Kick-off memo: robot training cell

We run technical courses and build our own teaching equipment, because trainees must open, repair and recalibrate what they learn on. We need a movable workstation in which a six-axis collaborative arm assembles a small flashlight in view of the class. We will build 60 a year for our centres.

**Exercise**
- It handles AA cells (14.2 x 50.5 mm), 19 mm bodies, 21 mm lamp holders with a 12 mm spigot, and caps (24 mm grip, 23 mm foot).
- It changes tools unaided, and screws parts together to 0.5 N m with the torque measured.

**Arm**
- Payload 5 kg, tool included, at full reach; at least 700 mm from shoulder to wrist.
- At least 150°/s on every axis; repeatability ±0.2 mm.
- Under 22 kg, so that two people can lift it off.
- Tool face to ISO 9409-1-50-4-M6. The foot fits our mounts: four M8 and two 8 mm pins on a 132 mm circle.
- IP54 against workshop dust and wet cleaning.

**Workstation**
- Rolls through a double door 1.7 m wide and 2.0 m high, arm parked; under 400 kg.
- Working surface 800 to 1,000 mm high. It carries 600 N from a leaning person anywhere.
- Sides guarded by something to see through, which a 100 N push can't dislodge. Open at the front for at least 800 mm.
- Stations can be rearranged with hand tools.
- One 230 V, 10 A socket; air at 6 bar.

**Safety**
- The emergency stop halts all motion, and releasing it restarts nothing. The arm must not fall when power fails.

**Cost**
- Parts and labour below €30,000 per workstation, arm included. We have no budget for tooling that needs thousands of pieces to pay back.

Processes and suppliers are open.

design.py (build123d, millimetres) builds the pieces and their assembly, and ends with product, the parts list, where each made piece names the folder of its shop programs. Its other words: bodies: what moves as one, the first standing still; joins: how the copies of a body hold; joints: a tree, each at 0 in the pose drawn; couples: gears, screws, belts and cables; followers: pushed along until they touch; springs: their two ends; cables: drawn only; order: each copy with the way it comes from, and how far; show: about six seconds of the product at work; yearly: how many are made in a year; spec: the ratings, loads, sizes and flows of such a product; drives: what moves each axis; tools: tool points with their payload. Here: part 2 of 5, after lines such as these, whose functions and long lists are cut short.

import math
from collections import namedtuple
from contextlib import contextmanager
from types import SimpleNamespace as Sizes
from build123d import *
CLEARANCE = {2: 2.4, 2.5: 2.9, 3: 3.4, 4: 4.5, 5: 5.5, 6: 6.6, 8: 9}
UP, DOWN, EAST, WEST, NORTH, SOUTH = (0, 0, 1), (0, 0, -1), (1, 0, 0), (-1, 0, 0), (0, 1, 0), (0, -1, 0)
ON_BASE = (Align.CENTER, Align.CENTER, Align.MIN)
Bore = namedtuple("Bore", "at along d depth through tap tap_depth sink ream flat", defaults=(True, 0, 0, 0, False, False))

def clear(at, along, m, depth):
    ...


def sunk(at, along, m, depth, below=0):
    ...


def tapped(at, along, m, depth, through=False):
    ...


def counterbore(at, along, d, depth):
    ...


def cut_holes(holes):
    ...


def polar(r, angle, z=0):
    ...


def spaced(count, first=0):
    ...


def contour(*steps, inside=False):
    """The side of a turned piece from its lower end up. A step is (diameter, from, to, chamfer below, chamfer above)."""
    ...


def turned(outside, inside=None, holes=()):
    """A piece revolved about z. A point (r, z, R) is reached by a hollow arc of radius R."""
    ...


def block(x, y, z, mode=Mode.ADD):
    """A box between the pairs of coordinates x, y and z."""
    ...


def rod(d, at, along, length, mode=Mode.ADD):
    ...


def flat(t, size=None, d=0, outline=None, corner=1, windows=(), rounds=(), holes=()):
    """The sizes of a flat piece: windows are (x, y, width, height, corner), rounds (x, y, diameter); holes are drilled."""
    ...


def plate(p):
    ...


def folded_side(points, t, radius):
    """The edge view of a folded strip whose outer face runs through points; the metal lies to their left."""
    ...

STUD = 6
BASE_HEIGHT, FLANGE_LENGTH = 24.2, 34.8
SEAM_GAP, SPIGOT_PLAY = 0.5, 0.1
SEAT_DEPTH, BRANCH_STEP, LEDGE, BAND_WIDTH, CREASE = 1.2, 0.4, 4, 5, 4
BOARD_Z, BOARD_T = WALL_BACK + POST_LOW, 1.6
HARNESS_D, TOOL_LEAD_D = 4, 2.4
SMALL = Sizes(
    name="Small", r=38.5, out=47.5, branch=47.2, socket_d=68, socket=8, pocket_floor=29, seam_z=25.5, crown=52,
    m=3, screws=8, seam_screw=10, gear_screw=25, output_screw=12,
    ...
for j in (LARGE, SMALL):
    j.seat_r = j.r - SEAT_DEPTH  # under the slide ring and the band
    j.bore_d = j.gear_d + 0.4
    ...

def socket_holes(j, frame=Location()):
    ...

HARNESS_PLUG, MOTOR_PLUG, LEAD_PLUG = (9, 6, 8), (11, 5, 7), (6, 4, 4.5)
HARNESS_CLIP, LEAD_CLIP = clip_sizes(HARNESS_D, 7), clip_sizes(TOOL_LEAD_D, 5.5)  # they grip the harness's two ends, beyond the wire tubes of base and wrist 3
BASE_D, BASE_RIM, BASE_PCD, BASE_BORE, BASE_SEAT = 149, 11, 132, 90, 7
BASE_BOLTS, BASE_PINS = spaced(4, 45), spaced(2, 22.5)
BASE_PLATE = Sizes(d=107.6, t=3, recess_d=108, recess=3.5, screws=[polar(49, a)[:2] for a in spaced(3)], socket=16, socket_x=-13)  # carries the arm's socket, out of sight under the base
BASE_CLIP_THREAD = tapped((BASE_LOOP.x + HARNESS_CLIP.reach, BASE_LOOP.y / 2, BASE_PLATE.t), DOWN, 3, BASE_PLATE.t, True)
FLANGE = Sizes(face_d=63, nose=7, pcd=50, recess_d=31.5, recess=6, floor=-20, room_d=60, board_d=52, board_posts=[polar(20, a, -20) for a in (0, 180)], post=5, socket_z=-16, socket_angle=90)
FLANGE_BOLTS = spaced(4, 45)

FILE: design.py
FLANGE_OUTSIDE = contour((FLANGE.face_d, -FLANGE_LENGTH, FLANGE.nose - FLANGE_LENGTH, 0.5, 0), (2 * (SMALL.r - BRANCH_STEP), FLANGE.nose - FLANGE_LENGTH, -SMALL.socket, 2, 0), (2 * SMALL.seat_r, -SMALL.socket, 0, 0, 0))
FLANGE_INSIDE = contour((FLANGE.recess_d, -FLANGE_LENGTH, FLANGE.recess - FLANGE_LENGTH, 0.4, 0), (0, FLANGE.recess - FLANGE_LENGTH, FLANGE.floor, 0, 0),
                        (FLANGE.room_d, FLANGE.floor, -SMALL.socket, 0, 0), (SMALL.socket_d, -SMALL.socket, 0, 0, 0.3), inside=True)
FLANGE_HOLES = [*[tapped(polar(FLANGE.pcd / 2, a, -FLANGE_LENGTH), UP, 6, 8.5) for a in FLANGE_BOLTS], Bore(polar(FLANGE.pcd / 2, 270, -FLANGE_LENGTH), UP, 6, 7, False, ream=True),
                *[tapped(p, DOWN, 3, 6) for p in FLANGE.board_posts], *socket_holes(SMALL),
                tapped(polar(SMALL.r - BRANCH_STEP, FLANGE.socket_angle, FLANGE.socket_z + 1.5), polar(-1, FLANGE.socket_angle), 8, SMALL.r - FLANGE.room_d / 2, True)]
TOOL_BOARD_PLUGS = {"in": (21, 60, True), "tool": (14, FLANGE.socket_angle, True)}


def lead_loop():
    """The corners of the tool's lead over its board: out from the axis, through the clip under the first screw, and in a bow to the end of its plug."""
    (r, angle, upper), x, y = TOOL_BOARD_PLUGS["in"], FLANGE.board_posts[0][0] + LEAD_CLIP.reach, -6.5 * TOOL_LEAD_D
    end = Vector(polar(r, angle)) + Vector(polar(LEAD_PLUG[0] / 2, angle - 90))
    return [(0, 0), (0, y), (x, y), (x, end.Y - (x - end.X) / math.tan(math.radians(angle))), (end.X, end.Y)]


def make_tool_flange():
    return turned(FLANGE_OUTSIDE, FLANGE_INSIDE, FLANGE_HOLES)


TOOL_BOARD = flat(BOARD_T, d=FLANGE.board_d, rounds=[(x, y, 3.2) for x, y, z in FLANGE.board_posts])


def make_tool_board():
    return plate(TOOL_BOARD)


def make_tool_socket():
    return turned(contour((8, -8, 0, 0.4, 0), (10, 0, 2.5, 0, 0.3), (8, 2.5, 8, 0, 0.4)), contour((0, -8, 4, 0, 0), (5.5, 4, 8, 0, 0)))


# ---- Stem and tool changer. Their frame has its origin in the tool face, and they hang below it.
STEM = Sizes(plate=5, d=36, length=62, pilot=4, neck_d=18, neck=18, disc_d=44, disc=10, spigot=24, floor=8, pcd=33, pin_r=5, screw_z=-51, screw_sunk=1.3)  # the neck's spigot, pins and screw
TOOL_PIN = Sizes(d=4, length=10, pressed=6)  # two of them clock each joint between the flange and the fingers
SPIGOT_TOP = STEM.spigot - STEM.length


def pressed_pins(r, z, along):
    return [Bore((x, 0, z), along, TOOL_PIN.d - 0.02, TOOL_PIN.pressed, False, ream=True) for x in (-r, r)]


def pin_seats(r, z, along, depth=TOOL_PIN.length - TOOL_PIN.pressed + 0.5, through=False):
    return [Bore((x, 0, z), along, TOOL_PIN.d + 0.03, depth, through, ream=True) for x in (-r, r)]


CHANGER = Sizes(d=48, length=27, nose_d=20, nose=9, ports=(136, 208, 172), pins=[polar(18, a) for a in spaced(4)])  # ports: the gripper's two, and the release
STEM_OUTSIDE = contour((STEM.d, -STEM.length, -STEM.plate, 1.5, 0), (FLANGE.face_d, -STEM.plate, 0, 0.5, 0.3), (FLANGE.recess_d - SPIGOT_PLAY, 0, STEM.pilot, 0, 0.5))
STEM_INSIDE = contour((STEM.neck_d + 0.04, -STEM.length, SPIGOT_TOP, 0.5, 0), (0, SPIGOT_TOP, SPIGOT_TOP + STEM.floor, 0, 0), (20, SPIGOT_TOP + STEM.floor, STEM.pilot, 0, 0), inside=True)
NECK_SCREW = sunk((STEM.d / 2, 0, STEM.screw_z), WEST, 6, (STEM.d - STEM.neck_d) / 2 + 0.7, STEM.screw_sunk)  # from behind
STEM_HOLES = [*[clear(polar(FLANGE.pcd / 2, a, 0), DOWN, 6, STEM.plate) for a in FLANGE_BOLTS], Bore(polar(FLANGE.pcd / 2, 270, 0), DOWN, 5.97, STEM.plate, ream=True),
              *pin_seats(STEM.pin_r, SPIGOT_TOP, UP, STEM.floor, True), NECK_SCREW]
NECK_END = -STEM.length - STEM.neck - STEM.disc
NECK_OUTSIDE = contour((STEM.disc_d, NECK_END, NECK_END + STEM.disc, 0.5, 1.5), (STEM.neck_d, NECK_END + STEM.disc, SPIGOT_TOP, 0, 0.5))
NECK_BOLTS = [sunk(polar(STEM.pcd / 2, a, NECK_END + STEM.disc), DOWN, 3, STEM.disc) for a in FLANGE_BOLTS]
NECK_HOLES = [tapped((STEM.neck_d / 2, 0, STEM.screw_z), WEST, 6, STEM.neck_d, True), *pressed_pins(STEM.pin_r, SPIGOT_TOP, DOWN), *NECK_BOLTS]
CHANGER_HOLES = [*[tapped(polar(STEM.pcd / 2, a, NECK_END), DOWN, 3, 7) for a in FLANGE_BOLTS], *[tapped(polar(CHANGER.d / 2 - 1, a, NECK_END - 17), polar(-1, a), 5, 5) for a in CHANGER.ports]]


def make_tool_stem():
    return turned(STEM_OUTSIDE, STEM_INSIDE, STEM_HOLES)


def make_tool_neck():
    return turned(NECK_OUTSIDE, holes=NECK_HOLES)


def make_changer_master():
    face = NECK_END - CHANGER.length
    body, pin = turned(contour((CHANGER.nose_d, face - CHANGER.nose, face, 2, 0), (CHANGER.d, face, NECK_END, 1, 1))), turned(contour((5, face - 2, face, 0.8, 0)))
    with BuildPart() as master:
        add(body)
        for a in CHANGER.ports:  # seats of the air fittings
            rod(13, polar(CHANGER.d / 2 - 1, a, NECK_END - 17), polar(1, a), 2, Mode.SUBTRACT)
        with Locations([polar(CHANGER.nose_d / 2 - 1.5, a, face - 4.5) for a in spaced(6, 30)]):  # locking balls
            Sphere(2.4)
        add([Pos(at) * pin for at in CHANGER.pins])  # tapered pins, with the air passages to the tool
        cut_holes(CHANGER_HOLES)
    return master.part


FITTING_HEIGHT, HOSE_D = 16.7, 4
HOSE_SEATS = [polar(HOSE_D / math.sqrt(3), a)[:2] for a in spaced(3, 210)]  # side by side in a tie


def make_hose_tie():
    outer, inner = (offset(Polygon(*HOSE_SEATS, align=None), HOSE_D / 2 + more) for more in (0.8, -0.1))
    with BuildPart() as tie:
        with BuildSketch():
            add(outer)
            with Locations((HOSE_D + 1.8, HOSE_SEATS[1][1])):
                Rectangle(3.6, 3.6)
            add(inner, mode=Mode.SUBTRACT)
        extrude(amount=1.25, both=True)
    return tie.part


HOSE_LIFT = HOSE_D / 2 - HOSE_SEATS[0][1]  # the bundle's middle, over what it lies on
STRAP, HOSE_CLIP = Sizes(w=4.8, t=1.2, head=(6, 7.6), head_angle=225), Sizes(w=14, t=3, screw=-14)


def strap_outline(tube, more):
    big, small, apart = tube.d / 2 + more, HOSE_D / 2 + more, tube.d / 2 + HOSE_LIFT + HOSE_SEATS[2][1]
    x, y, z = polar(1, math.degrees(math.asin((big - small) / apart)))
    with BuildSketch() as outline:
        Circle(big)
        with Locations((0, apart)):
            Circle(small)
        Polygon((-big * x, big * y), (big * x, big * y), (small * x, apart + small * y), (-small * x, apart + small * y), align=None)
    return outline.sketch


def make_hose_strap(tube):
    """Drawn tight round the tube, which lies on its axis, and the hoses."""
    outer, inner = (strap_outline(tube, more) for more in (STRAP.t, -0.04))
    with BuildPart() as strap:
        extrude(outer, amount=STRAP.w / 2, both=True)
        with Locations(Rot(0, 0, STRAP.head_angle) * Pos(tube.d / 2 + STRAP.head[0] / 2, 0)):
            Box(*STRAP.head, STRAP.head[1])
        extrude(inner, amount=STRAP.w, both=True, mode=Mode.SUBTRACT)
    return strap.part


def make_hose_clip():
    """A saddle over the hoses, with y up from the deck"""
    c, (outer, inner) = HOSE_CLIP, (offset(Polygon(*HOSE_SEATS, align=None), HOSE_D / 2 + more) for more in (2, -0.1))
    with BuildPart() as clip:
        extrude(outer, amount=c.w / 2, both=True)
        block((c.screw - c.w / 2, 0), (-HOSE_LIFT, c.t - HOSE_LIFT), (-c.w / 2, c.w / 2))
        extrude(inner, amount=c.w, both=True, mode=Mode.SUBTRACT)
        block((-HOSE_D / 2 - 1, HOSE_D / 2 + 1), (-HOSE_LIFT, HOSE_SEATS[0][1]), (-c.w, c.w), Mode.SUBTRACT)
        block((-c.w, c.w), (-c.w, -HOSE_LIFT), (-c.w, c.w), Mode.SUBTRACT)
        cut_holes([clear((c.screw, c.t - HOSE_LIFT, 0), SOUTH, 6, c.t)])
    return clip.part


def make_air_fitting():
    with BuildPart() as fitting:
        with BuildSketch():
            RegularPolygon(5, 6, major_radius=False)
        extrude(amount=4)
        rod(9.8, (0, 0, 0), UP, 14.5)
        rod(8, (0, 0, 0), UP, FITTING_HEIGHT)
        rod(5, (0, 0, 0), DOWN, 4)
        rod(HOSE_D, (0, 0, FITTING_HEIGHT), DOWN, 15, Mode.SUBTRACT)
        rod(2.5, (0, 0, 2), DOWN, 6, Mode.SUBTRACT)
    return fitting.part


# ======================================================================================================================
# Cabinet, deck and guards: slot-8 profiles at a pitch of 40. A profile lies along its z, and a rail has its y up.
# ======================================================================================================================
WIDTH, DEPTH, DECK, HEIGHT = 1500, 1440, 900, 1710
CELL, HALF = 40, 20
SLOT, LIP, CHAMBER, SLOT_FLOOR, CORE = 8.2, 4.5, 20, 7, 6.8
CASTOR_HEIGHT, CASTOR_PLATE_T = 103, 12
FRAME_Z = CASTOR_HEIGHT + CASTOR_PLATE_T
POST_LENGTH = DECK - CELL - FRAME_Z
OPENING = POST_LENGTH - 2 * CELL  # between the lower and the upper rails
MID_Z = FRAME_Z + POST_LENGTH / 2
RAIL_Z = (FRAME_Z + HALF, DECK - CELL - HALF)
SIDE_X, FRONT_Y = WIDTH / 2 - HALF, DEPTH / 2 - HALF  # middle lines of the rails
FRONT_RAIL, SIDE_RAIL, CROSS_MEMBER = WIDTH - 4 * CELL, DEPTH - 2 * CELL, WIDTH - 2 * CELL
BULKHEAD_Y, UPRIGHT_X = -380, 400
LOWER_CROSS_Y, UPPER_CROSS_Y = (220, 420), (-20, 140)  # under the controller and under the arm
DECK_BOLT_Y, DECK_BOLT_X = (-620, -460, -300, -180, 60, 180, 300, 460, 620), (-200, 200)
PLANK, END_STRIP_T, PORT_D = 4 * CELL, 3, 22
PLANK_LENGTH = WIDTH - 2 * END_STRIP_T
ARM_AT, CONSOLE_PORT, VALVE_PORT = (0, 60), (250, -580), (-440, 340)
GUARD_CAP, GUARD_RETURN = 3, 200
GUARD_POST = HEIGHT - DECK - GUARD_CAP
GUARD_BOLT_Y = (-580, -20, 580)
PANE_T, PANE_REACH, GASKET_PROUD = 5, 5.5, 1.5


def slot_outline(closed):
    neck = [] if closed else [(SLOT / 2, HALF - LIP), (SLOT / 2, HALF + 1)]
    side = [(5.2, SLOT_FLOOR), (CHAMBER / 2, 11.8), (CHAMBER / 2, HALF - LIP), *neck]
    return side + [(-x, y) for x, y in side[::-1]]


def profile_section(cells=1, closed=(), corner=4):
    """closed: the faces without a slot, as angles from +y."""
    middles = [CELL * (k - (cells - 1) / 2) for k in range(cells)]
    with BuildSketch() as section:
        RectangleRounded(CELL * cells, CELL, corner)
        for x, angle in [(x, a) for x in middles for a in (0, 180)] + [(middles[0], 90), (middles[-1], 270)]:
            with Locations(Pos(x, 0) * Rot(0, 0, angle)):
                Polygon(*slot_outline(angle in closed), align=None, mode=Mode.SUBTRACT)
        with Locations([(x, 0) for x in middles]):
            Circle(CORE / 2, mode=Mode.SUBTRACT)
        with GridLocations(CELL * cells - 10, CELL - 10, 2, 2):
            RectangleRounded(5, 5, 1.5, mode=Mode.SUBTRACT)
        for x in middles[1:]:
            side = [(7.5, -17.5), (7.5, -10), (13, -4.5), (13, 4.5), (7.5, 10), (7.5, 17.5)]
            with Locations((x - HALF, 0)):
                Polygon(*side, *[(-u, v) for u, v in side[::-1]], align=None, mode=Mode.SUBTRACT)
    return section.sketch


def bar(length, holes=(), **section):
    return Sizes(length=length, holes=list(holes), section=section)


def profile(b):
    section = profile_section(**b.section)
    with BuildPart() as piece:
        extrude(section, amount=b.length)
        cut_holes(b.holes)
    return piece.part


def end_tap(x, z, along, depth=18):
    return Bore((x, 0, z), along, CORE, depth + 1, False, 8, depth)


def end_taps(length):
    return [end_tap(0, 0, UP), end_tap(0, length, DOWN)]


def key_hole(z, along, x=0, width=CELL):
    """Lets the key reach a screw whose head lies in the opposite slot."""
    return Bore((x - along[0] * width / 2, -along[1] * HALF, z), along, 7, width)


def slot_bolt(z, along):
    """For a screw across the profile, whose head passes the lips and sits on the slot's floor."""
    at = (0, -along[1] * HALF, z)
    return [clear(at, along, 6, CELL), Bore(at, along, 11, LIP + 0.5, False)]


def side_rail(cross_y, bolt_y=()):
    return bar(SIDE_RAIL, [*end_taps(SIDE_RAIL), key_hole(SIDE_RAIL / 2, NORTH), *[key_hole(SIDE_RAIL / 2 + y, EAST) for y in (BULKHEAD_Y, *cross_y)], *[h for y in bolt_y for h in slot_bolt(SIDE_RAIL / 2 + y, NORTH)]])


def plank(port=None):
    y = port and (port[1] + DEPTH / 2) % PLANK - PLANK / 2
    return bar(PLANK_LENGTH, [Bore((y, HALF, port[0] + PLANK_LENGTH / 2), SOUTH, PORT_D, CELL)] if port else [], cells=4, corner=1.5)


GUARD_ENDS = (HALF, GUARD_POST - HALF)
BARS = {
    "Corner post": bar(POST_LENGTH, [*[end_tap(x, 0, UP, 15) for x in (-HALF, HALF)], *[h for z in (HALF, POST_LENGTH - HALF) for h in (key_hole(z, WEST, 0, 2 * CELL), key_hole(z, NORTH, HALF))]], cells=2),
    "Front rail": bar(FRONT_RAIL, [*end_taps(FRONT_RAIL), key_hole(FRONT_RAIL / 2, NORTH), *[h for x in DECK_BOLT_X for h in slot_bolt(FRONT_RAIL / 2 + x, NORTH)]]),
    "Lower side rail": side_rail(LOWER_CROSS_Y),
    "Upper side rail": side_rail(UPPER_CROSS_Y, DECK_BOLT_Y),
    "Cross member": bar(CROSS_MEMBER, [*end_taps(CROSS_MEMBER), *[key_hole(CROSS_MEMBER / 2 + s * UPRIGHT_X, NORTH) for s in (-1, 1)], *[h for x in DECK_BOLT_X for h in slot_bolt(CROSS_MEMBER / 2 + x, NORTH)]]),
    "Mullion": bar(OPENING, end_taps(OPENING)),
    "Deck plank": plank(), "Console plank": plank(CONSOLE_PORT), "Arm plank": plank(ARM_AT), "Valve plank": plank(VALVE_PORT),
    "Guard corner post": bar(GUARD_POST, [key_hole(z, way) for z in GUARD_ENDS for way in (WEST, SOUTH)], closed=(0, 270), corner=2),
    "Guard end post": bar(GUARD_POST, [key_hole(z, WEST) for z in GUARD_ENDS], closed=(0,), corner=2),
    "Guard top rail": bar(SIDE_RAIL, end_taps(SIDE_RAIL), closed=(0, 270), corner=2),
    "Guard top return": bar(GUARD_RETURN, end_taps(GUARD_RETURN), closed=(0, 270), corner=2),
    "Guard foot rail": bar(SIDE_RAIL, [*end_taps(SIDE_RAIL), *[h for y in GUARD_BOLT_Y[::2] for h in slot_bolt(SIDE_RAIL / 2 + y, SOUTH)]], closed=(270,), corner=2),
    "Guard foot return": bar(GUARD_RETURN, [*end_taps(GUARD_RETURN), *slot_bolt(GUARD_RETURN / 2, SOUTH)], closed=(270,), corner=2),
}


def make_corner_post():
    return profile(BARS["Corner post"])


def make_front_rail():
    return profile(BARS["Front rail"])


def make_lower_side_rail():
    return profile(BARS["Lower side rail"])


def make_upper_side_rail():
    return profile(BARS["Upper side rail"])


def make_cross_member():
    return profile(BARS["Cross member"])


def make_mullion():
    return profile(BARS["Mullion"])


def make_deck_plank():
    return profile(BARS["Deck plank"])


def make_console_plank():
    return profile(BARS["Console plank"])


def make_arm_plank():
    return profile(BARS["Arm plank"])


def make_valve_plank():
    return profile(BARS["Valve plank"])


def make_guard_corner_post():
    return profile(BARS["Guard corner post"])


def make_guard_end_post():
    return profile(BARS["Guard end post"])


def make_guard_top_rail():
    return profile(BARS["Guard top rail"])


def make_guard_top_return():
    return profile(BARS["Guard top return"])


def make_guard_foot_rail():
    return profile(BARS["Guard foot rail"])


def make_guard_foot_return():
    return profile(BARS["Guard foot return"])


HAMMER = Sizes(w=7.8, length=19.4, t=4.2, neck=2.5, corner=3.5, foot=0.6)
NUT_SPRING = Sizes(t=0.3, w=4, span=15, sole=6, press=0.2)


def make_hammer_nut():
    """Its origin lies in the profile's face, and the slot runs along x. Its round corners let the screw turn it crosswise, where the sharp ones jam on the chamber's walls."""
    n = HAMMER
    with BuildPart() as nut:
        with BuildSketch(Plane.XY.offset(-LIP)) as head:
            Rectangle(n.w, n.length)
            fillet([v for v in head.vertices() if v.X * v.Y > 0], n.corner)
        extrude(amount=-n.t)
        chamfer(nut.faces().sort_by(Axis.Z)[0].edges(), n.foot)
        rod(n.w, (0, 0, -LIP), UP, n.neck)
        rod(6, (0, 0, 0), DOWN, LIP + n.t, Mode.SUBTRACT)
    return nut.part


def make_nut_spring():
    """The bow under a sprung nut presses on the slot's floor, and so holds the nut against the lips, at its height in an upright slot."""
    s, top, floor = NUT_SPRING, -LIP - HAMMER.t, SLOT_FLOOR - HALF - NUT_SPRING.press
    side = folded_side([(-s.span / 2, top - s.t), (1.5 - s.span / 2, top - s.t), (-s.sole / 2, floor), (s.sole / 2, floor), (s.span / 2 - 1.5, top - s.t), (s.span / 2, top - s.t)], s.t, 2 * s.t)
    with BuildPart() as bow:
        extrude(Plane.YZ * side, amount=s.w / 2, both=True)
    return bow.part


def make_post_cap():
    with BuildPart() as post_cap:
        with BuildSketch():
            RectangleRounded(CELL, CELL, 2)
        extrude(amount=GUARD_CAP)
        rod(CORE + 0.04, (0, 0, 0), DOWN, 8)
    return post_cap.part


def make_cable_bush():
    """Four tongues snap under the plank."""
    r, tip = PORT_D / 2, -CELL - 3
    body = turned([(r - 0.6, tip), (r + 0.5, -CELL - 0.1), *contour((PORT_D - 0.2, -CELL - 0.1, 0, 0, 0), (PORT_D + 4, 0, 1.5, 0, 0.5))], contour((PORT_D - 3, tip, 1.5, 0.3, 0.6), inside=True))
    with BuildPart() as bush:
        add(body)
        with Locations((0, 0, tip)), PolarLocations(r, 4):
            Box(6, 2, 18, align=ON_BASE, mode=Mode.SUBTRACT)
    return bush.part


def pane(length):
    return flat(PANE_T, (length + 2 * PANE_REACH, GUARD_POST - 2 * CELL + 2 * PANE_REACH))


def glazing_gasket(length):
    w, h = length, GUARD_POST - 2 * CELL
    with BuildPart() as strip:
        Box(w + 2 * PANE_REACH + 2, h + 2 * PANE_REACH + 2, SLOT)
        Box(w, h, SLOT + 3)
        Box(w + 2 * PANE_REACH, h + 2 * PANE_REACH, PANE_T, mode=Mode.SUBTRACT)
        Box(w - 2 * GASKET_PROUD, h - 2 * GASKET_PROUD, 2 * SLOT, mode=Mode.SUBTRACT)
    return strip.part


def make_side_pane_gasket():
    return glazing_gasket(SIDE_RAIL)


def make_return_pane_gasket():
    return glazing_gasket(GUARD_RETURN)


# ---- Doors and panels: trays whose outer face lies on z = 0, with the flanges up
SHEET, SHEET_BEND = 1.5, 1.5
TRAY_NOTCH = SHEET + SHEET_BEND + 0.5
DOOR_GAP, DOOR_DEPTH, PANEL_SCREW_Y, PANEL_PLAY = 2, 18, 220, 0.5  # a side panel goes in with this play at each flange, which its screws then draw out by a degree
DOOR_LIP = Sizes(w=13, behind=DOOR_DEPTH + 1)  # the right door's lip lies behind the left door, so that one lock holds both
DOOR_W, DOOR_H = FRONT_RAIL / 2 - 1.5 * DOOR_GAP, OPENING - 2 * DOOR_GAP
HINGE = Sizes(leaf=30, height=56, t=6, hole_x=20, hole_z=16, z=228, pin=5)
HINGE_X = FRONT_RAIL / 2
LATCH = Sizes(x=-56, w=32, h=92, window=(26, 80), barrel_y=-21, reach=CELL + 4, cam=48)
MESH = Sizes(w=1000, h=560, slot=(5, 25), pitch=(80, 50), count=(11, 10), screw_y=255, rail_y=125, rail=760, rail_screw_x=320, earth=(-320, -225))
DOOR_EARTH, FRAME_EARTH_X, DECK_EARTH = (DOOR_W / 2 - 70, -130), 100, (108, -580)


def tray_sizes(w, h, sides, ends, windows=(), rounds=(), flange_holes=(), lip=None):
    return Sizes(w=w, h=h, sides=sides, ends=ends, windows=list(windows), rounds=list(rounds), flange_holes=flange_holes, lip=lip)


def door(hinge_side, windows=(), lip=None):
    x = hinge_side * (DOOR_W / 2 + DOOR_GAP - HINGE.hole_x)
    return tray_sizes(DOOR_W, DOOR_H, DOOR_DEPTH, DOOR_DEPTH, windows, [(x, a * HINGE.z + b * HINGE.hole_z, CLEARANCE[6]) for a in (-1, 1) for b in (-1, 1)], lip=lip)


TRAYS = {  # seen from inside the cabinet
    "Left door": door(1, [(-LATCH.x - (DOOR_W + DOOR_GAP) / 2, 0, *LATCH.window, 2)]),
    "Right door": door(-1, lip=DOOR_LIP),
    "Side panel": tray_sizes((SIDE_RAIL - CELL) / 2 - 2 * PANEL_PLAY, OPENING - 2, 28, 14, flange_holes=(-PANEL_SCREW_Y, PANEL_SCREW_Y)),
    "Mesh panel": tray_sizes(MESH.w, MESH.h, 15, 15, [(MESH.pitch[0] * (i - (MESH.count[0] - 1) / 2), MESH.pitch[1] * (k - (MESH.count[1] - 1) / 2), *MESH.slot, 2) for i in range(MESH.count[0]) for k in range(MESH.count[1])],
                             [(a * UPRIGHT_X, b * MESH.screw_y, CLEARANCE[6]) for a in (-1, 1) for b in (-1, 1)]),
}


def openings(p):
    return [Pos(x, y) * RectangleRounded(w, h, r) for x, y, w, h, r in p.windows] + [Pos(x, y) * Circle(d / 2) for x, y, d in p.rounds]


def tray(p):
    across, upright = ([(-size / 2, deep), (-size / 2, 0), (size / 2, 0), (size / 2, deep)] for size, deep in ((p.w, p.sides), (p.h, p.ends)))
    if p.lip:
        across[-1:] = [(p.w / 2, p.lip.behind), (p.w / 2 + p.lip.w, p.lip.behind)]
    across, upright = (folded_side(points, SHEET, SHEET_BEND) for points in (across, upright))
    cuts = [face for opening in openings(p) for face in opening.faces()]
    with BuildPart() as piece:
        extrude(Plane.XZ * across, amount=p.h / 2 - TRAY_NOTCH, both=True)
        extrude(Plane.YZ * upright, amount=p.w / 2 - TRAY_NOTCH, both=True)
        if cuts:
            add([Solid.extrude(face, (0, 0, SHEET)) for face in cuts], mode=Mode.SUBTRACT)
        cut_holes([clear((-p.w / 2, y, HALF), EAST, 6, p.w) for y in p.flange_holes])
    return piece.part


def make_left_door():
    return tray(TRAYS["Left door"])


def make_right_door():
    return tray(TRAYS["Right door"])


def make_side_panel():
    return tray(TRAYS["Side panel"])


def make_mesh_panel():
    return tray(TRAYS["Mesh panel"])


def hinge_leaf(side):
    """The pin is z. The leaf on the post (+x) has the outer knuckles and the pin; the cabinet lies toward +y."""
    h, middle = HINGE, HINGE.height / 4
    with BuildPart() as leaf:
        with BuildSketch(Plane.XZ):
            RectangleRounded(2 * h.leaf, h.height, 3)
        extrude(amount=-h.t)
        block((0, -side * h.leaf), (0, h.t), (-h.height, h.height), Mode.SUBTRACT)
        rod(2 * h.t - 0.2, (0, 0, -h.height / 2), UP, h.height)
        for z0, z1 in [(-middle, middle)] if side > 0 else [(-h.height, 0.05 - middle), (middle - 0.05, h.height)]:
            rod(2 * h.t + 0.4, (0, 0, z0), UP, z1 - z0, Mode.SUBTRACT)
        rod(h.pin + 0.1 * (side < 0), (0, 0, -middle), UP, 2 * middle, Mode.ADD if side > 0 else Mode.SUBTRACT)
        cut_holes([sunk((side * h.hole_x, 0, s * h.hole_z), NORTH, 6, h.t) for s in (-1, 1)])
    return leaf.part


def make_hinge_post_leaf():
    return hinge_leaf(1)


def make_hinge_door_leaf():
    return hinge_leaf(-1)


def make_latch_body():
    """In the door's frame, about the middle of its window."""
    with BuildPart() as body:
        with BuildSketch():
            RectangleRounded(LATCH.w, LATCH.h, 12)
        extrude(amount=-4)
        chamfer(body.faces().sort_by(Axis.Z)[0].edges(), 1.5)
        with BuildSketch():
            RectangleRounded(*LATCH.window, 2.5)
        extrude(amount=24)
        with BuildSketch(Plane.XY.offset(-4)):  # the seam round the flush handle
            with Locations((0, 14)):
                RectangleRounded(21, 46, 3)
                RectangleRounded(19, 44, 2, mode=Mode.SUBTRACT)
        extrude(amount=2, mode=Mode.SUBTRACT)
        rod(17.1, (0, LATCH.barrel_y, -4), UP, 10, Mode.SUBTRACT)
        rod(12.1, (0, LATCH.barrel_y, 0), UP, 24, Mode.SUBTRACT)
    return body.part


LATCH_THREAD = tapped((0, 0, LATCH.reach + 1.9), DOWN, 4, 9)


def make_latch_barrel():
    body = turned(contour((17, -5, 6, 0.5, 0), (12, 6, 24.1, 0, 0), (15, 24.1, LATCH.reach, 0, 0)))
    with BuildPart() as barrel:
        add(body)
        block((-3, 3), (-3, 3), (LATCH.reach, LATCH.reach + 1.9))
        block((-0.8, 0.8), (-4, 4), (-5, 0), Mode.SUBTRACT)
        cut_holes([LATCH_THREAD])
    return barrel.part


def make_latch_cam():
    with BuildPart() as cam:
        with BuildSketch():
            with Locations((8 - (LATCH.cam + 8) / 2, 0)):
                RectangleRounded(LATCH.cam + 8, 16, 5)
            Rectangle(6.1, 6.1, mode=Mode.SUBTRACT)
        extrude(amount=2)
    return cam.part


CATCH = Sizes(d=20, t=6, height=13, post=25, x=24, z=290)  # two magnets bear on the back of each door
CATCH_THREAD = tapped((0, 0, CATCH.height), DOWN, 3, STUD + 1)


def make_door_magnet():
    return turned(contour((CATCH.d, 0, CATCH.t, 0, 1), (6, CATCH.t, CATCH.height, 0, 0)), holes=[CATCH_THREAD])


# ---- Levelling castor: its stud stands on z = 0, and the wheel trails toward -x
CASTOR = Sizes(inset=55, plate=130, top=12, body_d=80, body_x=14, wheel_d=63, wheel_w=30, wheel_x=-40, skirt=7, window=(-58, -34), heading=(20, -25, -10, 0))
CASTOR.axle = (CASTOR.wheel_x, -CASTOR.wheel_w / 2 - 8, CASTOR.wheel_d / 2 - CASTOR_HEIGHT)


def make_castor_top():
    return turned(contour((66, -CASTOR.top, 0, 1, 1), (12, 0, CASTOR_PLATE_T, 0, 0.6)))


def make_castor_body():
    c, low = CASTOR, CASTOR.skirt - CASTOR_HEIGHT
    with BuildPart() as body:
        rod(c.body_d, (c.body_x, 0, low), UP, -c.top - low)
        fillet(body.edges().filter_by(GeomType.CIRCLE), 6)
        with BuildSketch(Plane.XZ):  # the cheeks that carry the wheel
            Polygon((c.body_x, low + 5), (c.wheel_x - 14, low + 5), (c.wheel_x - 14, low + 42), (c.wheel_x + 10, -c.top - 2), (c.body_x, -c.top - 2), align=None)
        extrude(amount=c.wheel_w / 2 + 8, both=True)
        rod(c.wheel_d + 4, (c.wheel_x, -c.wheel_w / 2 - 1, c.axle[2]), NORTH, c.wheel_w + 2, Mode.SUBTRACT)
        rod(10, c.axle, NORTH, c.wheel_w + 16)
        for side in (-1, 1):  # the axle's heads
            rod(17, (c.wheel_x, side * c.axle[1], c.axle[2]), (0, -side, 0), 3)
        block((c.body_x - 18, c.body_x + 30), (-c.body_d, c.body_d), c.window, Mode.SUBTRACT)
        rod(16, (c.body_x + 6, 0, low), UP, c.window[0] - low, Mode.SUBTRACT)
    return body.part


def make_castor_wheel():
    return turned(contour((CASTOR.wheel_d, -CASTOR.wheel_w / 2, CASTOR.wheel_w / 2, 3, 3)), contour((10, -CASTOR.wheel_w / 2, CASTOR.wheel_w / 2, 0, 0)))


def make_castor_adjuster():
    low, high = CASTOR.window
    with BuildPart() as wheel:
        with BuildSketch(Plane.XY.offset((low + high) / 2)):
            RectangleRounded(46, CASTOR.body_d - 8, 20)
            with Locations([polar(CASTOR.body_d / 2, a) for a in (65, 90, 115, 245, 270, 295)]):
                Circle(6.5, mode=Mode.SUBTRACT)
        extrude(amount=(high - low) / 2)
    return wheel.part


def make_castor_foot():
    low, high = CASTOR.window
    with BuildPart() as foot:
        rod(44, (0, 0, -CASTOR_HEIGHT), UP, CASTOR.skirt)
        rod(16, (0, 0, -CASTOR_HEIGHT), UP, low + CASTOR_HEIGHT)
        with BuildSketch(Plane.XY.offset(low)):
            RectangleRounded(46, CASTOR.body_d - 10, 20)
        extrude(amount=(high - low) / 2)
    return foot.part


# ---- Console: its origin lies on the deck, under the middle of its front lip
CONSOLE = Sizes(at=(250, -716), w=400, lip=42, height=185, slope=45, deep=203, foot=26, screw_x=150, screen=(-50, 101), earth=(-40, 120), stop=(124, 160), buttons=[(x, s) for s in (104, 54) for x in (102, 154)], hole=22.3)
CONSOLE.top_y = (CONSOLE.height - CONSOLE.lip) / math.tan(math.radians(CONSOLE.slope))
CONSOLE.screw_y = CONSOLE.deep + 13
CONSOLE.side = [(CONSOLE.deep + CONSOLE.foot, SHEET), (CONSOLE.deep, SHEET), (CONSOLE.deep, CONSOLE.height), (CONSOLE.top_y, CONSOLE.height), (0, CONSOLE.lip), (0, 0)]
SCREEN = Sizes(w=226, h=163, t=6, cut=(215, 152), deep=30, face=(208, 148), view=(154, 86))
SCREEN_HOLES = [tapped((x, 0, -SCREEN.deep), UP, 4, 8) for x in (-90, 90)]
DESK = Pos(0, 0, CONSOLE.lip) * Rot(CONSOLE.slope, 0, 0)  # the sloping face: y runs up it
DESK_OPENINGS = Sizes(windows=[(*CONSOLE.screen, *SCREEN.cut, 1)], rounds=[(*at, CONSOLE.hole) for at in (CONSOLE.stop, *CONSOLE.buttons)])


def make_console():
    side, cuts = folded_side(CONSOLE.side, SHEET, SHEET_BEND), [DESK * face for opening in openings(DESK_OPENINGS) for face in opening.faces()]
    with BuildPart() as console:
        extrude(Plane.YZ * side, amount=CONSOLE.w / 2, both=True)
        extrude(cuts, amount=2 * SHEET, both=True, mode=Mode.SUBTRACT)
        cut_holes([clear((s * CONSOLE.screw_x, CONSOLE.screw_y, SHEET), DOWN, 6, SHEET) for s in (-1, 1)])
    return console.part


def make_screen_case():
    with BuildPart() as case:
        with BuildSketch():
            RectangleRounded(SCREEN.w, SCREEN.h, 4)
        extrude(amount=SCREEN.t)
        chamfer(case.faces().sort_by(Axis.Z)[-1].edges(), 1.5)
        with BuildSketch():
            RectangleRounded(*SCREEN.cut, 2)
        extrude(amount=-SCREEN.deep)
        with Locations((0, 0, SCREEN.t - 1)):
            Box(*SCREEN.face, 1, align=ON_BASE, mode=Mode.SUBTRACT)
        cut_holes(SCREEN_HOLES)
    return case.part


def make_screen_clamp():
    """Its screws draw the screen's rim onto the panel."""
    x, back = SCREEN.cut[0] / 2 + 4, -SCREEN.deep - SHEET
    side = folded_side([(-x, -SHEET), (-x, back), (x, back), (x, -SHEET)], SHEET, SHEET_BEND)
    with BuildPart() as clamp:
        extrude(Plane.XZ * side, amount=15, both=True)
        cut_holes([clear((*h.at[:2], back), UP, 4, SHEET) for h in SCREEN_HOLES])
    return clamp.part


def make_screen_glass():
    with BuildPart() as glass:
        Box(*SCREEN.face, 1, align=ON_BASE)
        with Locations((0, 0, 0.6)):
            Box(*SCREEN.view, 1, align=ON_BASE, mode=Mode.SUBTRACT)
    return glass.part


LEGEND_T, BUTTON_NECK, CONTACT_DEPTH = 1, 12, 46

def make_stop_collar():
    return turned(contour((22, -BUTTON_NECK, 0, 0.5, 0), (29.5, 0, 11, 0, 1), (20, 11, 20, 0, 0)))


def make_stop_head():
    return turned([(14, 20), (20, 24), (20, 31), (17, 36), (10, 38.5), (4, 39)])


def make_button():
    return turned([*contour((22, -BUTTON_NECK, 0, 0.5, 0), (29.5, 0, 11, 0, 2)), (11.6, 11), (11.6, 10), (11.2, 10), (11.2, 11)])


def make_contact_block():
    """With the nut that draws a button onto the panel."""
    with BuildPart() as contacts:
        rod(29, (0, 0, 0), DOWN, BUTTON_NECK + 2)
        block((-15, 15), (-19, 19), (-CONTACT_DEPTH, -BUTTON_NECK - 2))
        rod(22, (0, 0, 0), DOWN, BUTTON_NECK + 1, Mode.SUBTRACT)
    return contacts.part


def make_legend_holder():
    with BuildPart() as holder:
        with BuildSketch():
            Circle(15)
            with Locations((0, -16)):
                Rectangle(30, 32)
            Circle(CONSOLE.hole / 2, mode=Mode.SUBTRACT)
        extrude(amount=LEGEND_T)
        block((-15, 15), (-32, -18), (0, 2 * LEGEND_T))
        block((-13, 13), (-30, -20), (LEGEND_T, 2 * LEGEND_T), Mode.SUBTRACT)
    return holder.part


def make_legend_card():
    with BuildPart() as card:
        block((-13, 13), (-30, -20), (LEGEND_T, 2 * LEGEND_T))
    return card.part


# ======================================================================================================================
# Process units on the deck
# ======================================================================================================================
POST_D, RACK_BASE_T, RACK_TOP_T = 20, 8, 10
POSTS = {"Pedestal post": (121, 8), "Short rack post": (212, 6), "Rack post": (250, 6), "Long rack post": (287, 6)}  # length, thread


def post_holes(name):
    length, m = POSTS[name]
    return [tapped((0, 0, 0), UP, m, 2.5 * m), tapped((0, 0, length), DOWN, m, 2.5 * m)]


def post(name):
    return turned(contour((POST_D, 0, POSTS[name][0], 0, 0)), holes=post_holes(name))


def make_pedestal_post():
    return post("Pedestal post")


def make_short_rack_post():
    return post("Short rack post")


def make_rack_post():
    return post("Rack post")


def make_long_rack_post():
    return post("Long rack post")


def mirrored(x, y=0):
    return [(a * x, b * y) for a in (-1, 1) for b in ((-1, 1) if y else (1,))]


def from_above(spots, m, t):
    return [sunk((x, y, t), DOWN, m, t) for x, y in spots]


def from_below(spots, m, t):
    return [sunk((x, y, 0), UP, m, t) for x, y in spots]


def base_plate(size, posts, bolts, t=RACK_BASE_T, m=6, rounds=()):
    p = flat(t, size, corner=3, rounds=rounds, holes=from_below(posts, m, t) + from_above(bolts, 6, t))
    p.posts, p.bolts, p.m = posts, bolts, m
    return p


def top_plate(base, size=None, d=0, nests=(), more=(), t=RACK_TOP_T, **shape):
    return flat(t, size, d, corner=3, rounds=nests, holes=from_above(base.posts, base.m, t) + list(more), **shape)


def pockets(d, places):
    """Seats in which the flashlight's pieces stand."""
    return [counterbore((x, 0, RACK_TOP_T), DOWN, d, 7) for x in places]


PEDESTAL_T, BASE_TURN = 15, 45
PEDESTAL_BASE = base_plate((200, 200), [polar(62, a)[:2] for a in spaced(4, 45)], mirrored(82, 80) + mirrored(28, 80), 10, 8, [(0, 0, 30)])
SHORT_BASE, LONG_BASE = base_plate((210, 70), mirrored(85), mirrored(45)), base_plate((270, 70), mirrored(114), mirrored(60))
TABLE_BASE = base_plate((215, 165), mirrored(92, 67), mirrored(92, 40))
STAND_BASE = base_plate((160, 120), mirrored(HALF), mirrored(62, 40), 10, 8)
STORAGE_AT, BODY_RACK_AT, CAP_RACK_AT, CHUTE_AT, ROUND_TABLE_AT, STAND_AT = (450, -380), (425, -180), (-540, 180), (450, 20), (440, 380), (-50, 620)
LAMP_NESTS, LAMP_HOLDERS = mirrored(18, 62) + mirrored(55, 62) + mirrored(30) + mirrored(90), [(-18, 62), (55, 62), (55, -62), (90, 0)]
LAMP_HOLDER = Sizes(d=21, tip=14, height=28, spigot_d=12, spigot=8)
WEDGE = Sizes(x=75, w=50, deep=100, height=78, slope=28, bolts=[(0, -30), (0, 30)], screw_s=(-14, 14))
CHUTE = Sizes(length=300, w=24, t=14, groove=15, deep=5, wall=6, corner=2.6, behind=98, relief=22)
CELL_AA = Sizes(d=14.2, length=50.5, count=5)
TOOL_X, TOOL_Y, STAND_POST, FORK = (-225, -75, 75, 225), -60, 240, 31
STAND_PIN = Sizes(r=19.75, d=4, proud=6, pressed=8, nose=2.5)  # two at each fork locate the parked tool
TOOL_SENSOR = Sizes(w=10, length=27, t=6, gap=1, screws=(12, 21), lead=3)  # one behind each fork tells that its tool is there; the fork is open as far as its face
TOOL_SENSOR.y = TOOL_Y + CHANGER.d / 2 + TOOL_SENSOR.gap
TOOL_SENSOR_HOLES = [clear((0, y, TOOL_SENSOR.t), DOWN, 3, TOOL_SENSOR.t) for y in TOOL_SENSOR.screws]
STAND_TOP = [(280, 60), (-280, 60), (-280, -90), *[p for x in TOOL_X for p in ((x - FORK / 2 - 4, -90), (x - FORK / 2, -82), (x - FORK / 2, TOOL_SENSOR.y), (x + FORK / 2, TOOL_SENSOR.y), (x + FORK / 2, -82), (x + FORK / 2 + 4, -90))], (280, -90)]
BARS["Tool stand post"] = bar(STAND_POST, [end_tap(x, z, way) for x in (-HALF, HALF) for z, way in ((0, UP), (STAND_POST, DOWN))], cells=2)


def make_tool_stand_post():
    return profile(BARS["Tool stand post"])


# The two tall fixtures: a motor turns the chuck through a torque sensor and a belt. Their origin lies on the deck, under the middle of the front face.
FIXTURE = Sizes(w=160, deep=230, height=365, wall=10, slab=12, front=-450, drive_x=-485, chuck_x=-215, axis=95, screw_x=(-60, 0, 60), bolts=[(-70, 30), (70, 190)], key_hole=9)  # the bolts, and the holes over them for the key
FIXTURE.inner = FIXTURE.deep - 2 * FIXTURE.wall
FIXTURE.axis_y = FIXTURE.axis - FIXTURE.deep / 2  # on the top plate
MOTOR = Sizes(square=86, length=80, pitch=69.6, pilot=73, shaft=14, stand_out=37, top=145)
SHELF = Sizes(w=120, deep=145, t=12, screw_x=(-50, 50), gusset=10, drop=50, toe=10, gusset_y=(30, 110), gusset_z=(-10, -42))
SENSOR = Sizes(w=54, z=(208, 278), reach=112, screws=mirrored(22, 26), plug_d=20, window=36, shaft=(190, 298))
COUPLING = Sizes(d=34, length=40, z=(166, 282))
HOLDER = Sizes(flange=70, flange_t=8, pcd=54, d=42, short=28, long=62, sleeve=22, spindle=15)
HOLDER.journal = HOLDER.spindle - 0.04  # both shafts slide into their units by hand, and a set screw in the sleeve locks them
BELT = Sizes(pitch=5, teeth=40, width=15, z=385, land=0.57, back=1.2, tooth=(3.05, 1.9, 2.06))  # HTD 5M
BELT.r, BELT.span = BELT.teeth * BELT.pitch / (2 * math.pi), FIXTURE.chuck_x - FIXTURE.drive_x
PULLEY = Sizes(face=17, flange_d=70, flange_t=1.5, hub_d=40, hub=8, bore=HOLDER.spindle)
PULLEY.top = PULLEY.face / 2 + PULLEY.flange_t + PULLEY.hub
CHUCK = Sizes(d=70, flange_d=60, flange_t=5, height=26, pcd=48, slide=(8, 34, 10, 7), stroke=4, jaw=(20, 22, 20), screws=(20, 29))
CHUCK.z = BELT.z + PULLEY.top + CHUCK.flange_t
HAND_WHEEL = Sizes(d=55, t=20, z=426)
COVERS = Sizes(w=100, deep=145, wall=4, drive_height=97, chuck_height=50, screws=mirrored(40, 62.5), slit=(8, 32))
MIDDLE_COVER = Sizes(length=BELT.span - COVERS.w - 4, skirt=(BELT.span - FIXTURE.w - 10, 10), screws=[(-70, -12), (-70, 12)])  # from the middle between the pulleys; both screws go into the drive's fixture
SLAB_SCREWS = [(x, z) for x in FIXTURE.screw_x for z in (FIXTURE.slab / 2, FIXTURE.height - FIXTURE.slab / 2)]
SHELF_Z = MOTOR.top + SHELF.t / 2
GUSSET_X = (SHELF.w - SHELF.gusset) / 2
WALL_OUTLINE = [(-FIXTURE.w / 2, 0), (FIXTURE.w / 2, 0), (FIXTURE.w / 2, FIXTURE.height), (-FIXTURE.w / 2, FIXTURE.height)]
SENSOR_Z = sum(SENSOR.z) / 2
DRIVE_WALL_SCREWS = {"shelf": [(x, SHELF_Z) for x in SHELF.screw_x], "gussets": [(s * GUSSET_X, MOTOR.top + z) for s in (-1, 1) for z in SHELF.gusset_z], "sensor": [(x, SENSOR_Z + z) for x, z in SENSOR.screws]}
SLAB_TAPS = [tapped((x, s * FIXTURE.inner / 2, FIXTURE.slab / 2), (0, -s, 0), 4, 11.5) for x in FIXTURE.screw_x for s in (-1, 1)]
HOLDER_SCREWS = [polar(HOLDER.pcd / 2, a)[:2] for a in spaced(4, 45)]
MOTOR_SCREWS = mirrored(MOTOR.pitch / 2, MOTOR.pitch / 2)
SHELF_AXIS = FIXTURE.axis - FIXTURE.wall - SHELF.deep / 2

# Cabinet sheet and small plates
FLOOR = Sizes(w=WIDTH - 16, deep=DEPTH - 16, notch=CASTOR.plate - 6, earth=(-600, -540))
FLOOR.screws = {EAST: [*[at for x in (110, 340, 560) for at in mirrored(x, FRONT_Y)], *[(x, y) for x in (-360, 0, 360) for y in (BULKHEAD_Y, *LOWER_CROSS_Y)]],
                NORTH: [at for y in (180, 540) for at in mirrored(SIDE_X, y)]}  # by the way that their slots run
CASTOR_SCREWS = {8: [(HALF, HALF), (3 * HALF, HALF), (HALF, 3 * HALF)], 6: [(110, HALF), (HALF, 110)]}  # from the corner
STOP_BAR = Sizes(w=60, t=3)
REAR = Sizes(w=FRONT_RAIL / 2 + 10, h=OPENING + 60, screw_x=(-290, 0, 290))  # screwed on from outside, to let the controller out
REAR.screws = [(x, z - MID_Z, CLEARANCE[6]) for x in REAR.screw_x for z in RAIL_Z]
SUPPLY = Sizes(inlet=(220, -190), inlet_d=24, switch=(220, 220), earth=(160, -190), inlet_deep=30, switch_deep=52)  # on the left one of the rear panels

PLATES = {
    "Castor plate": flat(CASTOR_PLATE_T, outline=[(0, 0), (CASTOR.plate, 0), (CASTOR.plate, CASTOR.plate), (0, CASTOR.plate)], corner=4,
                         holes=[*[h for m, spots in CASTOR_SCREWS.items() for h in from_below(spots, m, CASTOR_PLATE_T)], tapped((CASTOR.inset, CASTOR.inset, 0), UP, 12, CASTOR_PLATE_T, True)]),
    "Floor": flat(SHEET, outline=[(a * (FLOOR.w / 2 - u * FLOOR.notch), b * (FLOOR.deep / 2 - v * FLOOR.notch)) for a, b in ((1, 1), (-1, 1), (-1, -1), (1, -1)) for u, v in ((0, 1), (1, 1), (1, 0))[::a * b]], corner=2,
                  rounds=[(*FLOOR.earth, CLEARANCE[4]), *[(x, y, CLEARANCE[6]) for spots in FLOOR.screws.values() for x, y in spots]]),
    "Door stop bar": flat(STOP_BAR.t, (STOP_BAR.w, POST_LENGTH - 10), corner=2, rounds=[*[(0, z - MID_Z, CLEARANCE[6]) for z in RAIL_Z], *[(x, z, CLEARANCE[3]) for x, z in mirrored(CATCH.x, CATCH.z)]]),
    "Rear panel": flat(SHEET, (REAR.w, REAR.h), corner=4, rounds=REAR.screws),
    "Supply panel": flat(SHEET, (REAR.w, REAR.h), corner=4, rounds=[*REAR.screws, (*SUPPLY.inlet, SUPPLY.inlet_d + 0.3), (*SUPPLY.switch, CONSOLE.hole), (*SUPPLY.earth, CLEARANCE[4])]),
    "Base plate": flat(BASE_PLATE.t, d=BASE_PLATE.d, rounds=[(BASE_PLATE.socket_x, 0, BASE_PLATE.socket + 0.3)], holes=[*from_below(BASE_PLATE.screws, 3, BASE_PLATE.t), BASE_CLIP_THREAD]),
    "Deck end strip": flat(END_STRIP_T, (DEPTH, CELL)),
    "Side pane": pane(SIDE_RAIL),
    "Return pane": pane(GUARD_RETURN),
    "Console cheek": flat(SHEET, corner=1.6, outline=[(SHEET, 0), (CONSOLE.deep - SHEET, 0), (CONSOLE.deep - SHEET, CONSOLE.height - SHEET),
                                                      (CONSOLE.top_y + SHEET * math.tan(math.radians(CONSOLE.slope / 2)), CONSOLE.height - SHEET), (SHEET, CONSOLE.lip - SHEET * math.tan(math.radians(45 - CONSOLE.slope / 2)))]),
    "Pedestal base": PEDESTAL_BASE,
    "Pedestal top": top_plate(PEDESTAL_BASE, d=160, nests=[(0, 0, 50)], t=PEDESTAL_T, more=[*[tapped(polar(BASE_PCD / 2, a + BASE_TURN, PEDESTAL_T), DOWN, 8, PEDESTAL_T, True) for a in BASE_BOLTS],
                                                                                           *[Bore(polar(BASE_PCD / 2, a + BASE_TURN, PEDESTAL_T), DOWN, 7.97, PEDESTAL_T, ream=True) for a in BASE_PINS]]),
    "Short rack base": SHORT_BASE,
    "Short rack top": top_plate(SHORT_BASE, (210, 70), more=pockets(24, (-54, -18, 18, 54))),
    "Long rack base": LONG_BASE,
    "Long rack top": top_plate(LONG_BASE, (280, 70), more=pockets(20, (-75, -25, 25, 75))),
    "Table base": TABLE_BASE,
    "Chute table top": top_plate(TABLE_BASE, TABLE_BASE.size, more=from_below([(WEDGE.x + x, y) for x, y in WEDGE.bolts], 6, RACK_TOP_T)),
    "Round table top": top_plate(TABLE_BASE, d=280, nests=[(x, y, LAMP_HOLDER.spigot_d + 0.4) for x, y in LAMP_NESTS]),
    "Tool stand base": STAND_BASE,
    "Tool stand top": top_plate(STAND_BASE, outline=STAND_TOP, more=[Bore((x + s * STAND_PIN.r, TOOL_Y, RACK_TOP_T), DOWN, STAND_PIN.d - 0.02, RACK_TOP_T, ream=True) for x in TOOL_X for s in (-1, 1)]
                                + [tapped((x, TOOL_SENSOR.y + y, RACK_TOP_T), DOWN, 3, RACK_TOP_T, True) for x in TOOL_X for y in TOOL_SENSOR.screws]),
    "Fixture base": flat(FIXTURE.slab, (FIXTURE.w, FIXTURE.inner), holes=SLAB_TAPS + from_above([(x, y - FIXTURE.deep / 2) for x, y in FIXTURE.bolts], 6, FIXTURE.slab)),
    "Fixture top": flat(FIXTURE.slab, (FIXTURE.w, FIXTURE.inner), rounds=[(0, FIXTURE.axis_y, HOLDER.sleeve + 8)],
                        holes=[*SLAB_TAPS, *[Bore((x, y - FIXTURE.deep / 2, FIXTURE.slab), DOWN, FIXTURE.key_hole, FIXTURE.slab) for x, y in FIXTURE.bolts],
                               *from_above([(x, y + FIXTURE.axis_y) for x, y in HOLDER_SCREWS], 5, FIXTURE.slab), *[tapped((x, y + FIXTURE.axis_y, FIXTURE.slab), DOWN, 4, FIXTURE.slab, True) for x, y in COVERS.screws[::3] + [(x + BELT.span / 2, y) for x, y in MIDDLE_COVER.screws]]]),
    "Window wall": flat(FIXTURE.wall, outline=WALL_OUTLINE, windows=[(0, 185, 92, 236, 3)], holes=from_above(SLAB_SCREWS, 4, FIXTURE.wall)),
    "Drive wall": flat(FIXTURE.wall, outline=WALL_OUTLINE, windows=[(0, 105, 92, 76, 3)], rounds=[(0, SENSOR_Z, SENSOR.window)], holes=from_above(SLAB_SCREWS + sum(DRIVE_WALL_SCREWS.values(), []), 4, FIXTURE.wall)),
    "Motor shelf": flat(SHELF.t, (SHELF.w, SHELF.deep), rounds=[(0, SHELF_AXIS, MOTOR.pilot + 0.3)],
                        holes=[*[tapped((x, -SHELF.deep / 2, SHELF.t / 2), NORTH, 4, 11.5) for x in SHELF.screw_x], *from_above([(x, y + SHELF_AXIS) for x, y in MOTOR_SCREWS], 6, SHELF.t),
                               *from_above([(s * GUSSET_X, SHELF.gusset_y[0] - SHELF.deep / 2) for s in (-1, 1)], 4, SHELF.t)]),
    "Shelf gusset": flat(SHELF.gusset, outline=[(0, 0), (0, -SHELF.drop), (12, -SHELF.drop), (SHELF.deep, -SHELF.toe), (SHELF.deep, 0)],
                         holes=[*[tapped((0, z, SHELF.gusset / 2), EAST, 4, 11.5) for z in SHELF.gusset_z], tapped((SHELF.gusset_y[0], 0, SHELF.gusset / 2), SOUTH, 4, 9.5)]),
}


def make_castor_plate():
    return plate(PLATES["Castor plate"])


def make_floor():
    return plate(PLATES["Floor"])


def make_door_stop_bar():
    return plate(PLATES["Door stop bar"])


def make_rear_panel():
    return plate(PLATES["Rear panel"])


def make_supply_panel():
    return plate(PLATES["Supply panel"])


def make_base_plate():
    return plate(PLATES["Base plate"])


def make_deck_end_strip():
    return plate(PLATES["Deck end strip"])


def make_side_pane():
    return plate(PLATES["Side pane"])


def make_return_pane():
    return plate(PLATES["Return pane"])


def make_console_cheek():
    return plate(PLATES["Console cheek"])


def make_pedestal_base():
    return plate(PLATES["Pedestal base"])


def make_pedestal_top():
    return plate(PLATES["Pedestal top"])


def make_short_rack_base():
    return plate(PLATES["Short rack base"])


def make_short_rack_top():
    return plate(PLATES["Short rack top"])


def make_long_rack_base():
    return plate(PLATES["Long rack base"])


def make_long_rack_top():
    return plate(PLATES["Long rack top"])


def make_table_base():
    return plate(PLATES["Table base"])


def make_chute_table_top():
    return plate(PLATES["Chute table top"])


def make_round_table_top():
    return plate(PLATES["Round table top"])


def make_tool_stand_base():
    return plate(PLATES["Tool stand base"])


def make_tool_stand_top():
    return plate(PLATES["Tool stand top"])


def make_fixture_base():
    return plate(PLATES["Fixture base"])


def make_fixture_top():
    return plate(PLATES["Fixture top"])


def make_window_wall():
    return plate(PLATES["Window wall"])


def make_drive_wall():
    return plate(PLATES["Drive wall"])


def make_motor_shelf():
    return plate(PLATES["Motor shelf"])


def make_shelf_gusset():
    return plate(PLATES["Shelf gusset"])


WEDGE_TOP = Pos(0, 0, WEDGE.height) * Rot(0, -WEDGE.slope, 0)  # the sloping face: x runs up it
WEDGE_HOLES = [*[tapped((x, y, 0), UP, 6, 12) for x, y in WEDGE.bolts], *[tapped(tuple((WEDGE_TOP * Pos(s, 0, 0)).position), tuple(-Plane(WEDGE_TOP).z_dir), 4, 9) for s in WEDGE.screw_s]]
CHUTE_HOLES = [sunk((s, 0, CHUTE.t - CHUTE.deep), DOWN, 4, CHUTE.t - CHUTE.deep) for s in WEDGE.screw_s]


def make_chute_wedge():
    with BuildPart() as wedge:
        Box(WEDGE.w, WEDGE.deep, 2 * WEDGE.height, align=ON_BASE)
        split(bisect_by=Plane(WEDGE_TOP), keep=Keep.BOTTOM)
        cut_holes(WEDGE_HOLES)
    return wedge.part


def make_chute():
    c = CHUTE
    with BuildPart() as chute:
        block((-c.behind, c.length - c.behind), (-c.w / 2, c.w / 2), (0, c.t))
        with BuildSketch(Plane.XY.offset(c.t)):  # the cells slide down to its closed end
            with Locations((c.length / 2 - c.behind, 0)):
                RectangleRounded(c.length - 2 * c.wall, c.groove, c.corner)
        extrude(amount=-c.deep, mode=Mode.SUBTRACT)
        block((c.wall - c.behind, c.wall + c.relief - c.behind), (-c.w, c.w), (c.t - c.deep, c.t), Mode.SUBTRACT)  # room for the fingers beside the lowest cell's foot
        cut_holes(CHUTE_HOLES)
    return chute.part


def make_cell():
    return turned(contour((CELL_AA.d, 0, CELL_AA.length - 1, 0.8, 0.3), (5.5, CELL_AA.length - 1, CELL_AA.length, 0, 0)))


LAMP_OUTSIDE = [*contour((LAMP_HOLDER.spigot_d, -LAMP_HOLDER.spigot, 0, 0.5, 0)), (LAMP_HOLDER.d / 2, 0), (LAMP_HOLDER.d / 2, 9), (LAMP_HOLDER.tip / 2, LAMP_HOLDER.height)]


def make_lamp_holder():
    return turned(LAMP_OUTSIDE, contour((8, -LAMP_HOLDER.spigot, LAMP_HOLDER.height, 0, 0)))


# ---- The tools on the stand. Their frame has its origin on the stand's top.
TOOL = Sizes(plate=18, floor=7, hanger_d=30, hanger=43, body=(42, 26, 62), jaw=(12, 10, 14), gap=16, stroke=4, screws=(4, 10), ports=(16, 44), outlets=(-50, -90), pin_r=9)
TOOL.bottom = -TOOL.hanger - TOOL.body[2]
GRIPPER_HOLES = [tapped((0, 0, -TOOL.hanger), DOWN, 6, 12), *[tapped((TOOL.body[0] / 2, 0, -TOOL.hanger - z), WEST, 5, 5) for z in TOOL.ports]]
TOOL_PLATE_HOLES = [tapped(polar(CHANGER.d / 2 - 1, a, TOOL.plate / 2), polar(-1, a), 5, 5) for a in TOOL.outlets]
JAW_HOLES = [tapped((TOOL.gap / 2 + TOOL.jaw[0], 0, TOOL.bottom - z), WEST, 3, 9) for z in TOOL.screws]
FINGER = Sizes(length=57, w=14, back=5, step=TOOL.jaw[2], groove=(32, 6, 2), cell_from_tip=5)
FINGER.x = TOOL.gap / 2 + TOOL.jaw[0] + FINGER.back
FINGER_T = {"Cell finger": 16.5, "Finger": 10.8}  # a pair closes from 17 to 9 on a cell; with its pads, from 24.4 to 16.4 on body, cap or lamp holder
PAD = Sizes(t=2, length=40, slot=8)  # the rubber holds a 24 mm cap against 0.7 N m
HANGER_PINS = pressed_pins(TOOL.pin_r, 0, DOWN) + pressed_pins(TOOL.pin_r, -TOOL.hanger, UP)
FINGER_HOLES = [clear((z - 0.5, 0, FINGER.back), DOWN, 3, FINGER.back) for z in TOOL.screws]


def make_tool_plate():
    inside = contour((CLEARANCE[6], 0, TOOL.floor - 5, 0, 0), (11, TOOL.floor - 5, TOOL.floor + 1, 0, 0), (CHANGER.nose_d + 4, TOOL.floor + 1, TOOL.plate - 3, 0, 1.9), (CHANGER.nose_d + 0.2, TOOL.plate - 3, TOOL.plate, 0, -1))
    body = turned(contour((CHANGER.d, 0, TOOL.plate, 1, 1)), inside, [*[Bore((x, y, TOOL.plate), DOWN, 5.1, 2.5, False, sink=5.7, flat=True) for x, y, z in CHANGER.pins], *pin_seats(TOOL.pin_r, 0, UP),
                                                                      *[Bore((s * STAND_PIN.r, 0, 0), UP, STAND_PIN.d + 0.1, STAND_PIN.proud + 0.5, False, sink=STAND_PIN.d + 1) for s in (-1, 1)]])
    with BuildPart() as tool_side:
        add(body)
        for h in TOOL_PLATE_HOLES:  # seats of the air fittings
            rod(13, h.at, -Vector(h.along), 2, Mode.SUBTRACT)
        cut_holes(TOOL_PLATE_HOLES)
    return tool_side.part


def make_tool_hanger():
    return turned(contour((TOOL.hanger_d, -TOOL.hanger, 0, 0, 0)), contour((CLEARANCE[6], -TOOL.hanger, 0, 0, 0)), HANGER_PINS)


STAND_PIN_OUTSIDE = [*contour((STAND_PIN.d, -STAND_PIN.pressed, STAND_PIN.proud - STAND_PIN.nose, 0.4, 0)), (STAND_PIN.d / 2 - 1, STAND_PIN.proud)]


def make_locating_pin():
    """Hardened and ground; its taper leads the tool plate in."""
    return turned(STAND_PIN_OUTSIDE)


def make_tool_sensor():
    s = TOOL_SENSOR
    with BuildPart() as sensor:
        block((-s.w / 2, s.w / 2), (0, s.length), (0, s.t))
        cut_holes(TOOL_SENSOR_HOLES)
    return sensor.part


def make_gripper_body():
    w, deep, height = TOOL.body
    with BuildPart() as body:
        block((-w / 2, w / 2), (-deep / 2, deep / 2), (TOOL.bottom, -TOOL.hanger))
        chamfer(body.edges().filter_by(Axis.Z), 1.5)
        block((-w, w), (-TOOL.jaw[1] / 2 - 0.05, TOOL.jaw[1] / 2 + 0.05), (TOOL.bottom, TOOL.bottom + 3), Mode.SUBTRACT)  # the jaws' T-slot
        block((-w, w), (-7.05, 7.05), (TOOL.bottom + 2.95, TOOL.bottom + 7.05), Mode.SUBTRACT)
        for x in (-9, 9):  # grooves for the reed switches
            block((x - 2, x + 2), (-deep / 2, 3 - deep / 2), (TOOL.bottom + 14, -TOOL.hanger), Mode.SUBTRACT)
        cut_holes(GRIPPER_HOLES + pin_seats(TOOL.pin_r, -TOOL.hanger, DOWN))
    return body.part


def make_gripper_jaw():
    x = (TOOL.gap / 2, TOOL.gap / 2 + TOOL.jaw[0])
    with BuildPart() as jaw:
        block(x, (-TOOL.jaw[1] / 2, TOOL.jaw[1] / 2), (TOOL.bottom - TOOL.jaw[2], TOOL.bottom + 3))
        block(x, (-7, 7), (TOOL.bottom + 3, TOOL.bottom + 7))
        cut_holes(JAW_HOLES)
    return jaw.part


def finger_groove(name):
    """Its two edges centre round work. A cell is taken from above, and lies across the fingers; the other pieces stand in line with them"""
    f, (length, w, deep) = FINGER, FINGER.groove
    return Pos(f.length - f.cell_from_tip, 0) * SlotCenterToCenter(f.w + w, w, rotation=90) if name == "Cell finger" else Pos(f.length - (length - w) / 2, 0) * SlotCenterToCenter(length + w, w)


def finger(name):
    """It lies on its back: x runs down from the gripper, and z toward the work."""
    f, t, groove = FINGER, FINGER_T[name], finger_groove(name)
    with BuildPart() as piece:
        block((0, f.length), (-f.w / 2, f.w / 2), (0, t))
        block((0, f.step - 0.5), (-f.w, f.w), (f.back, t), Mode.SUBTRACT)
        extrude(Pos(0, 0, t) * groove, amount=f.groove[2], dir=DOWN, mode=Mode.SUBTRACT)
        cut_holes(FINGER_HOLES)
    return piece.part


def make_cell_finger():
    return finger("Cell finger")


def make_finger():
    return finger("Finger")


def pad_blank():
    with BuildSketch() as pad:
        with Locations((FINGER.length - PAD.length / 2, 0)):
            RectangleRounded(PAD.length, FINGER.w, 0.5)
        with Locations((FINGER.length, 0)):  # round work wedges between the slot's edges
            SlotCenterToCenter(2 * FINGER.groove[0], PAD.slot, mode=Mode.SUBTRACT)
    return pad.sketch


def make_finger_pad():
    outline = pad_blank()
    with BuildPart() as pad:
        extrude(outline, amount=PAD.t)
    return pad.part


# ---- Spindle drive and chuck, about their upright axis, with z = 0 on the deck
MOTOR_HOLES = [tapped((x, y, MOTOR.top), DOWN, 6, 10) for x, y in MOTOR_SCREWS]
SENSOR_BACK = FIXTURE.wall - FIXTURE.axis
SENSOR_HOLES = [tapped((x, SENSOR_BACK, SENSOR_Z + z), NORTH, 4, 12) for x, z in SENSOR.screws]
HOLDER_Z = FIXTURE.height - FIXTURE.slab
HOLDER_HOLES = [tapped((x, y, HOLDER_Z), DOWN, 5, HOLDER.flange_t, True) for x, y in HOLDER_SCREWS]
SLEEVE_TOP = BELT.z - PULLEY.face / 2 - PULLEY.flange_t
SLEEVE_SCREW = tapped((HOLDER.sleeve / 2, 0, (FIXTURE.height + SLEEVE_TOP) / 2), WEST, 4, (HOLDER.sleeve - HOLDER.spindle) / 2 + 0.3, True)
UNION_PORTS = [HOLDER_Z - 30, HOLDER_Z - 50]
UNION_HOLES = [tapped((HOLDER.d / 2 - 1, 0, z), WEST, 5, 5) for z in UNION_PORTS]
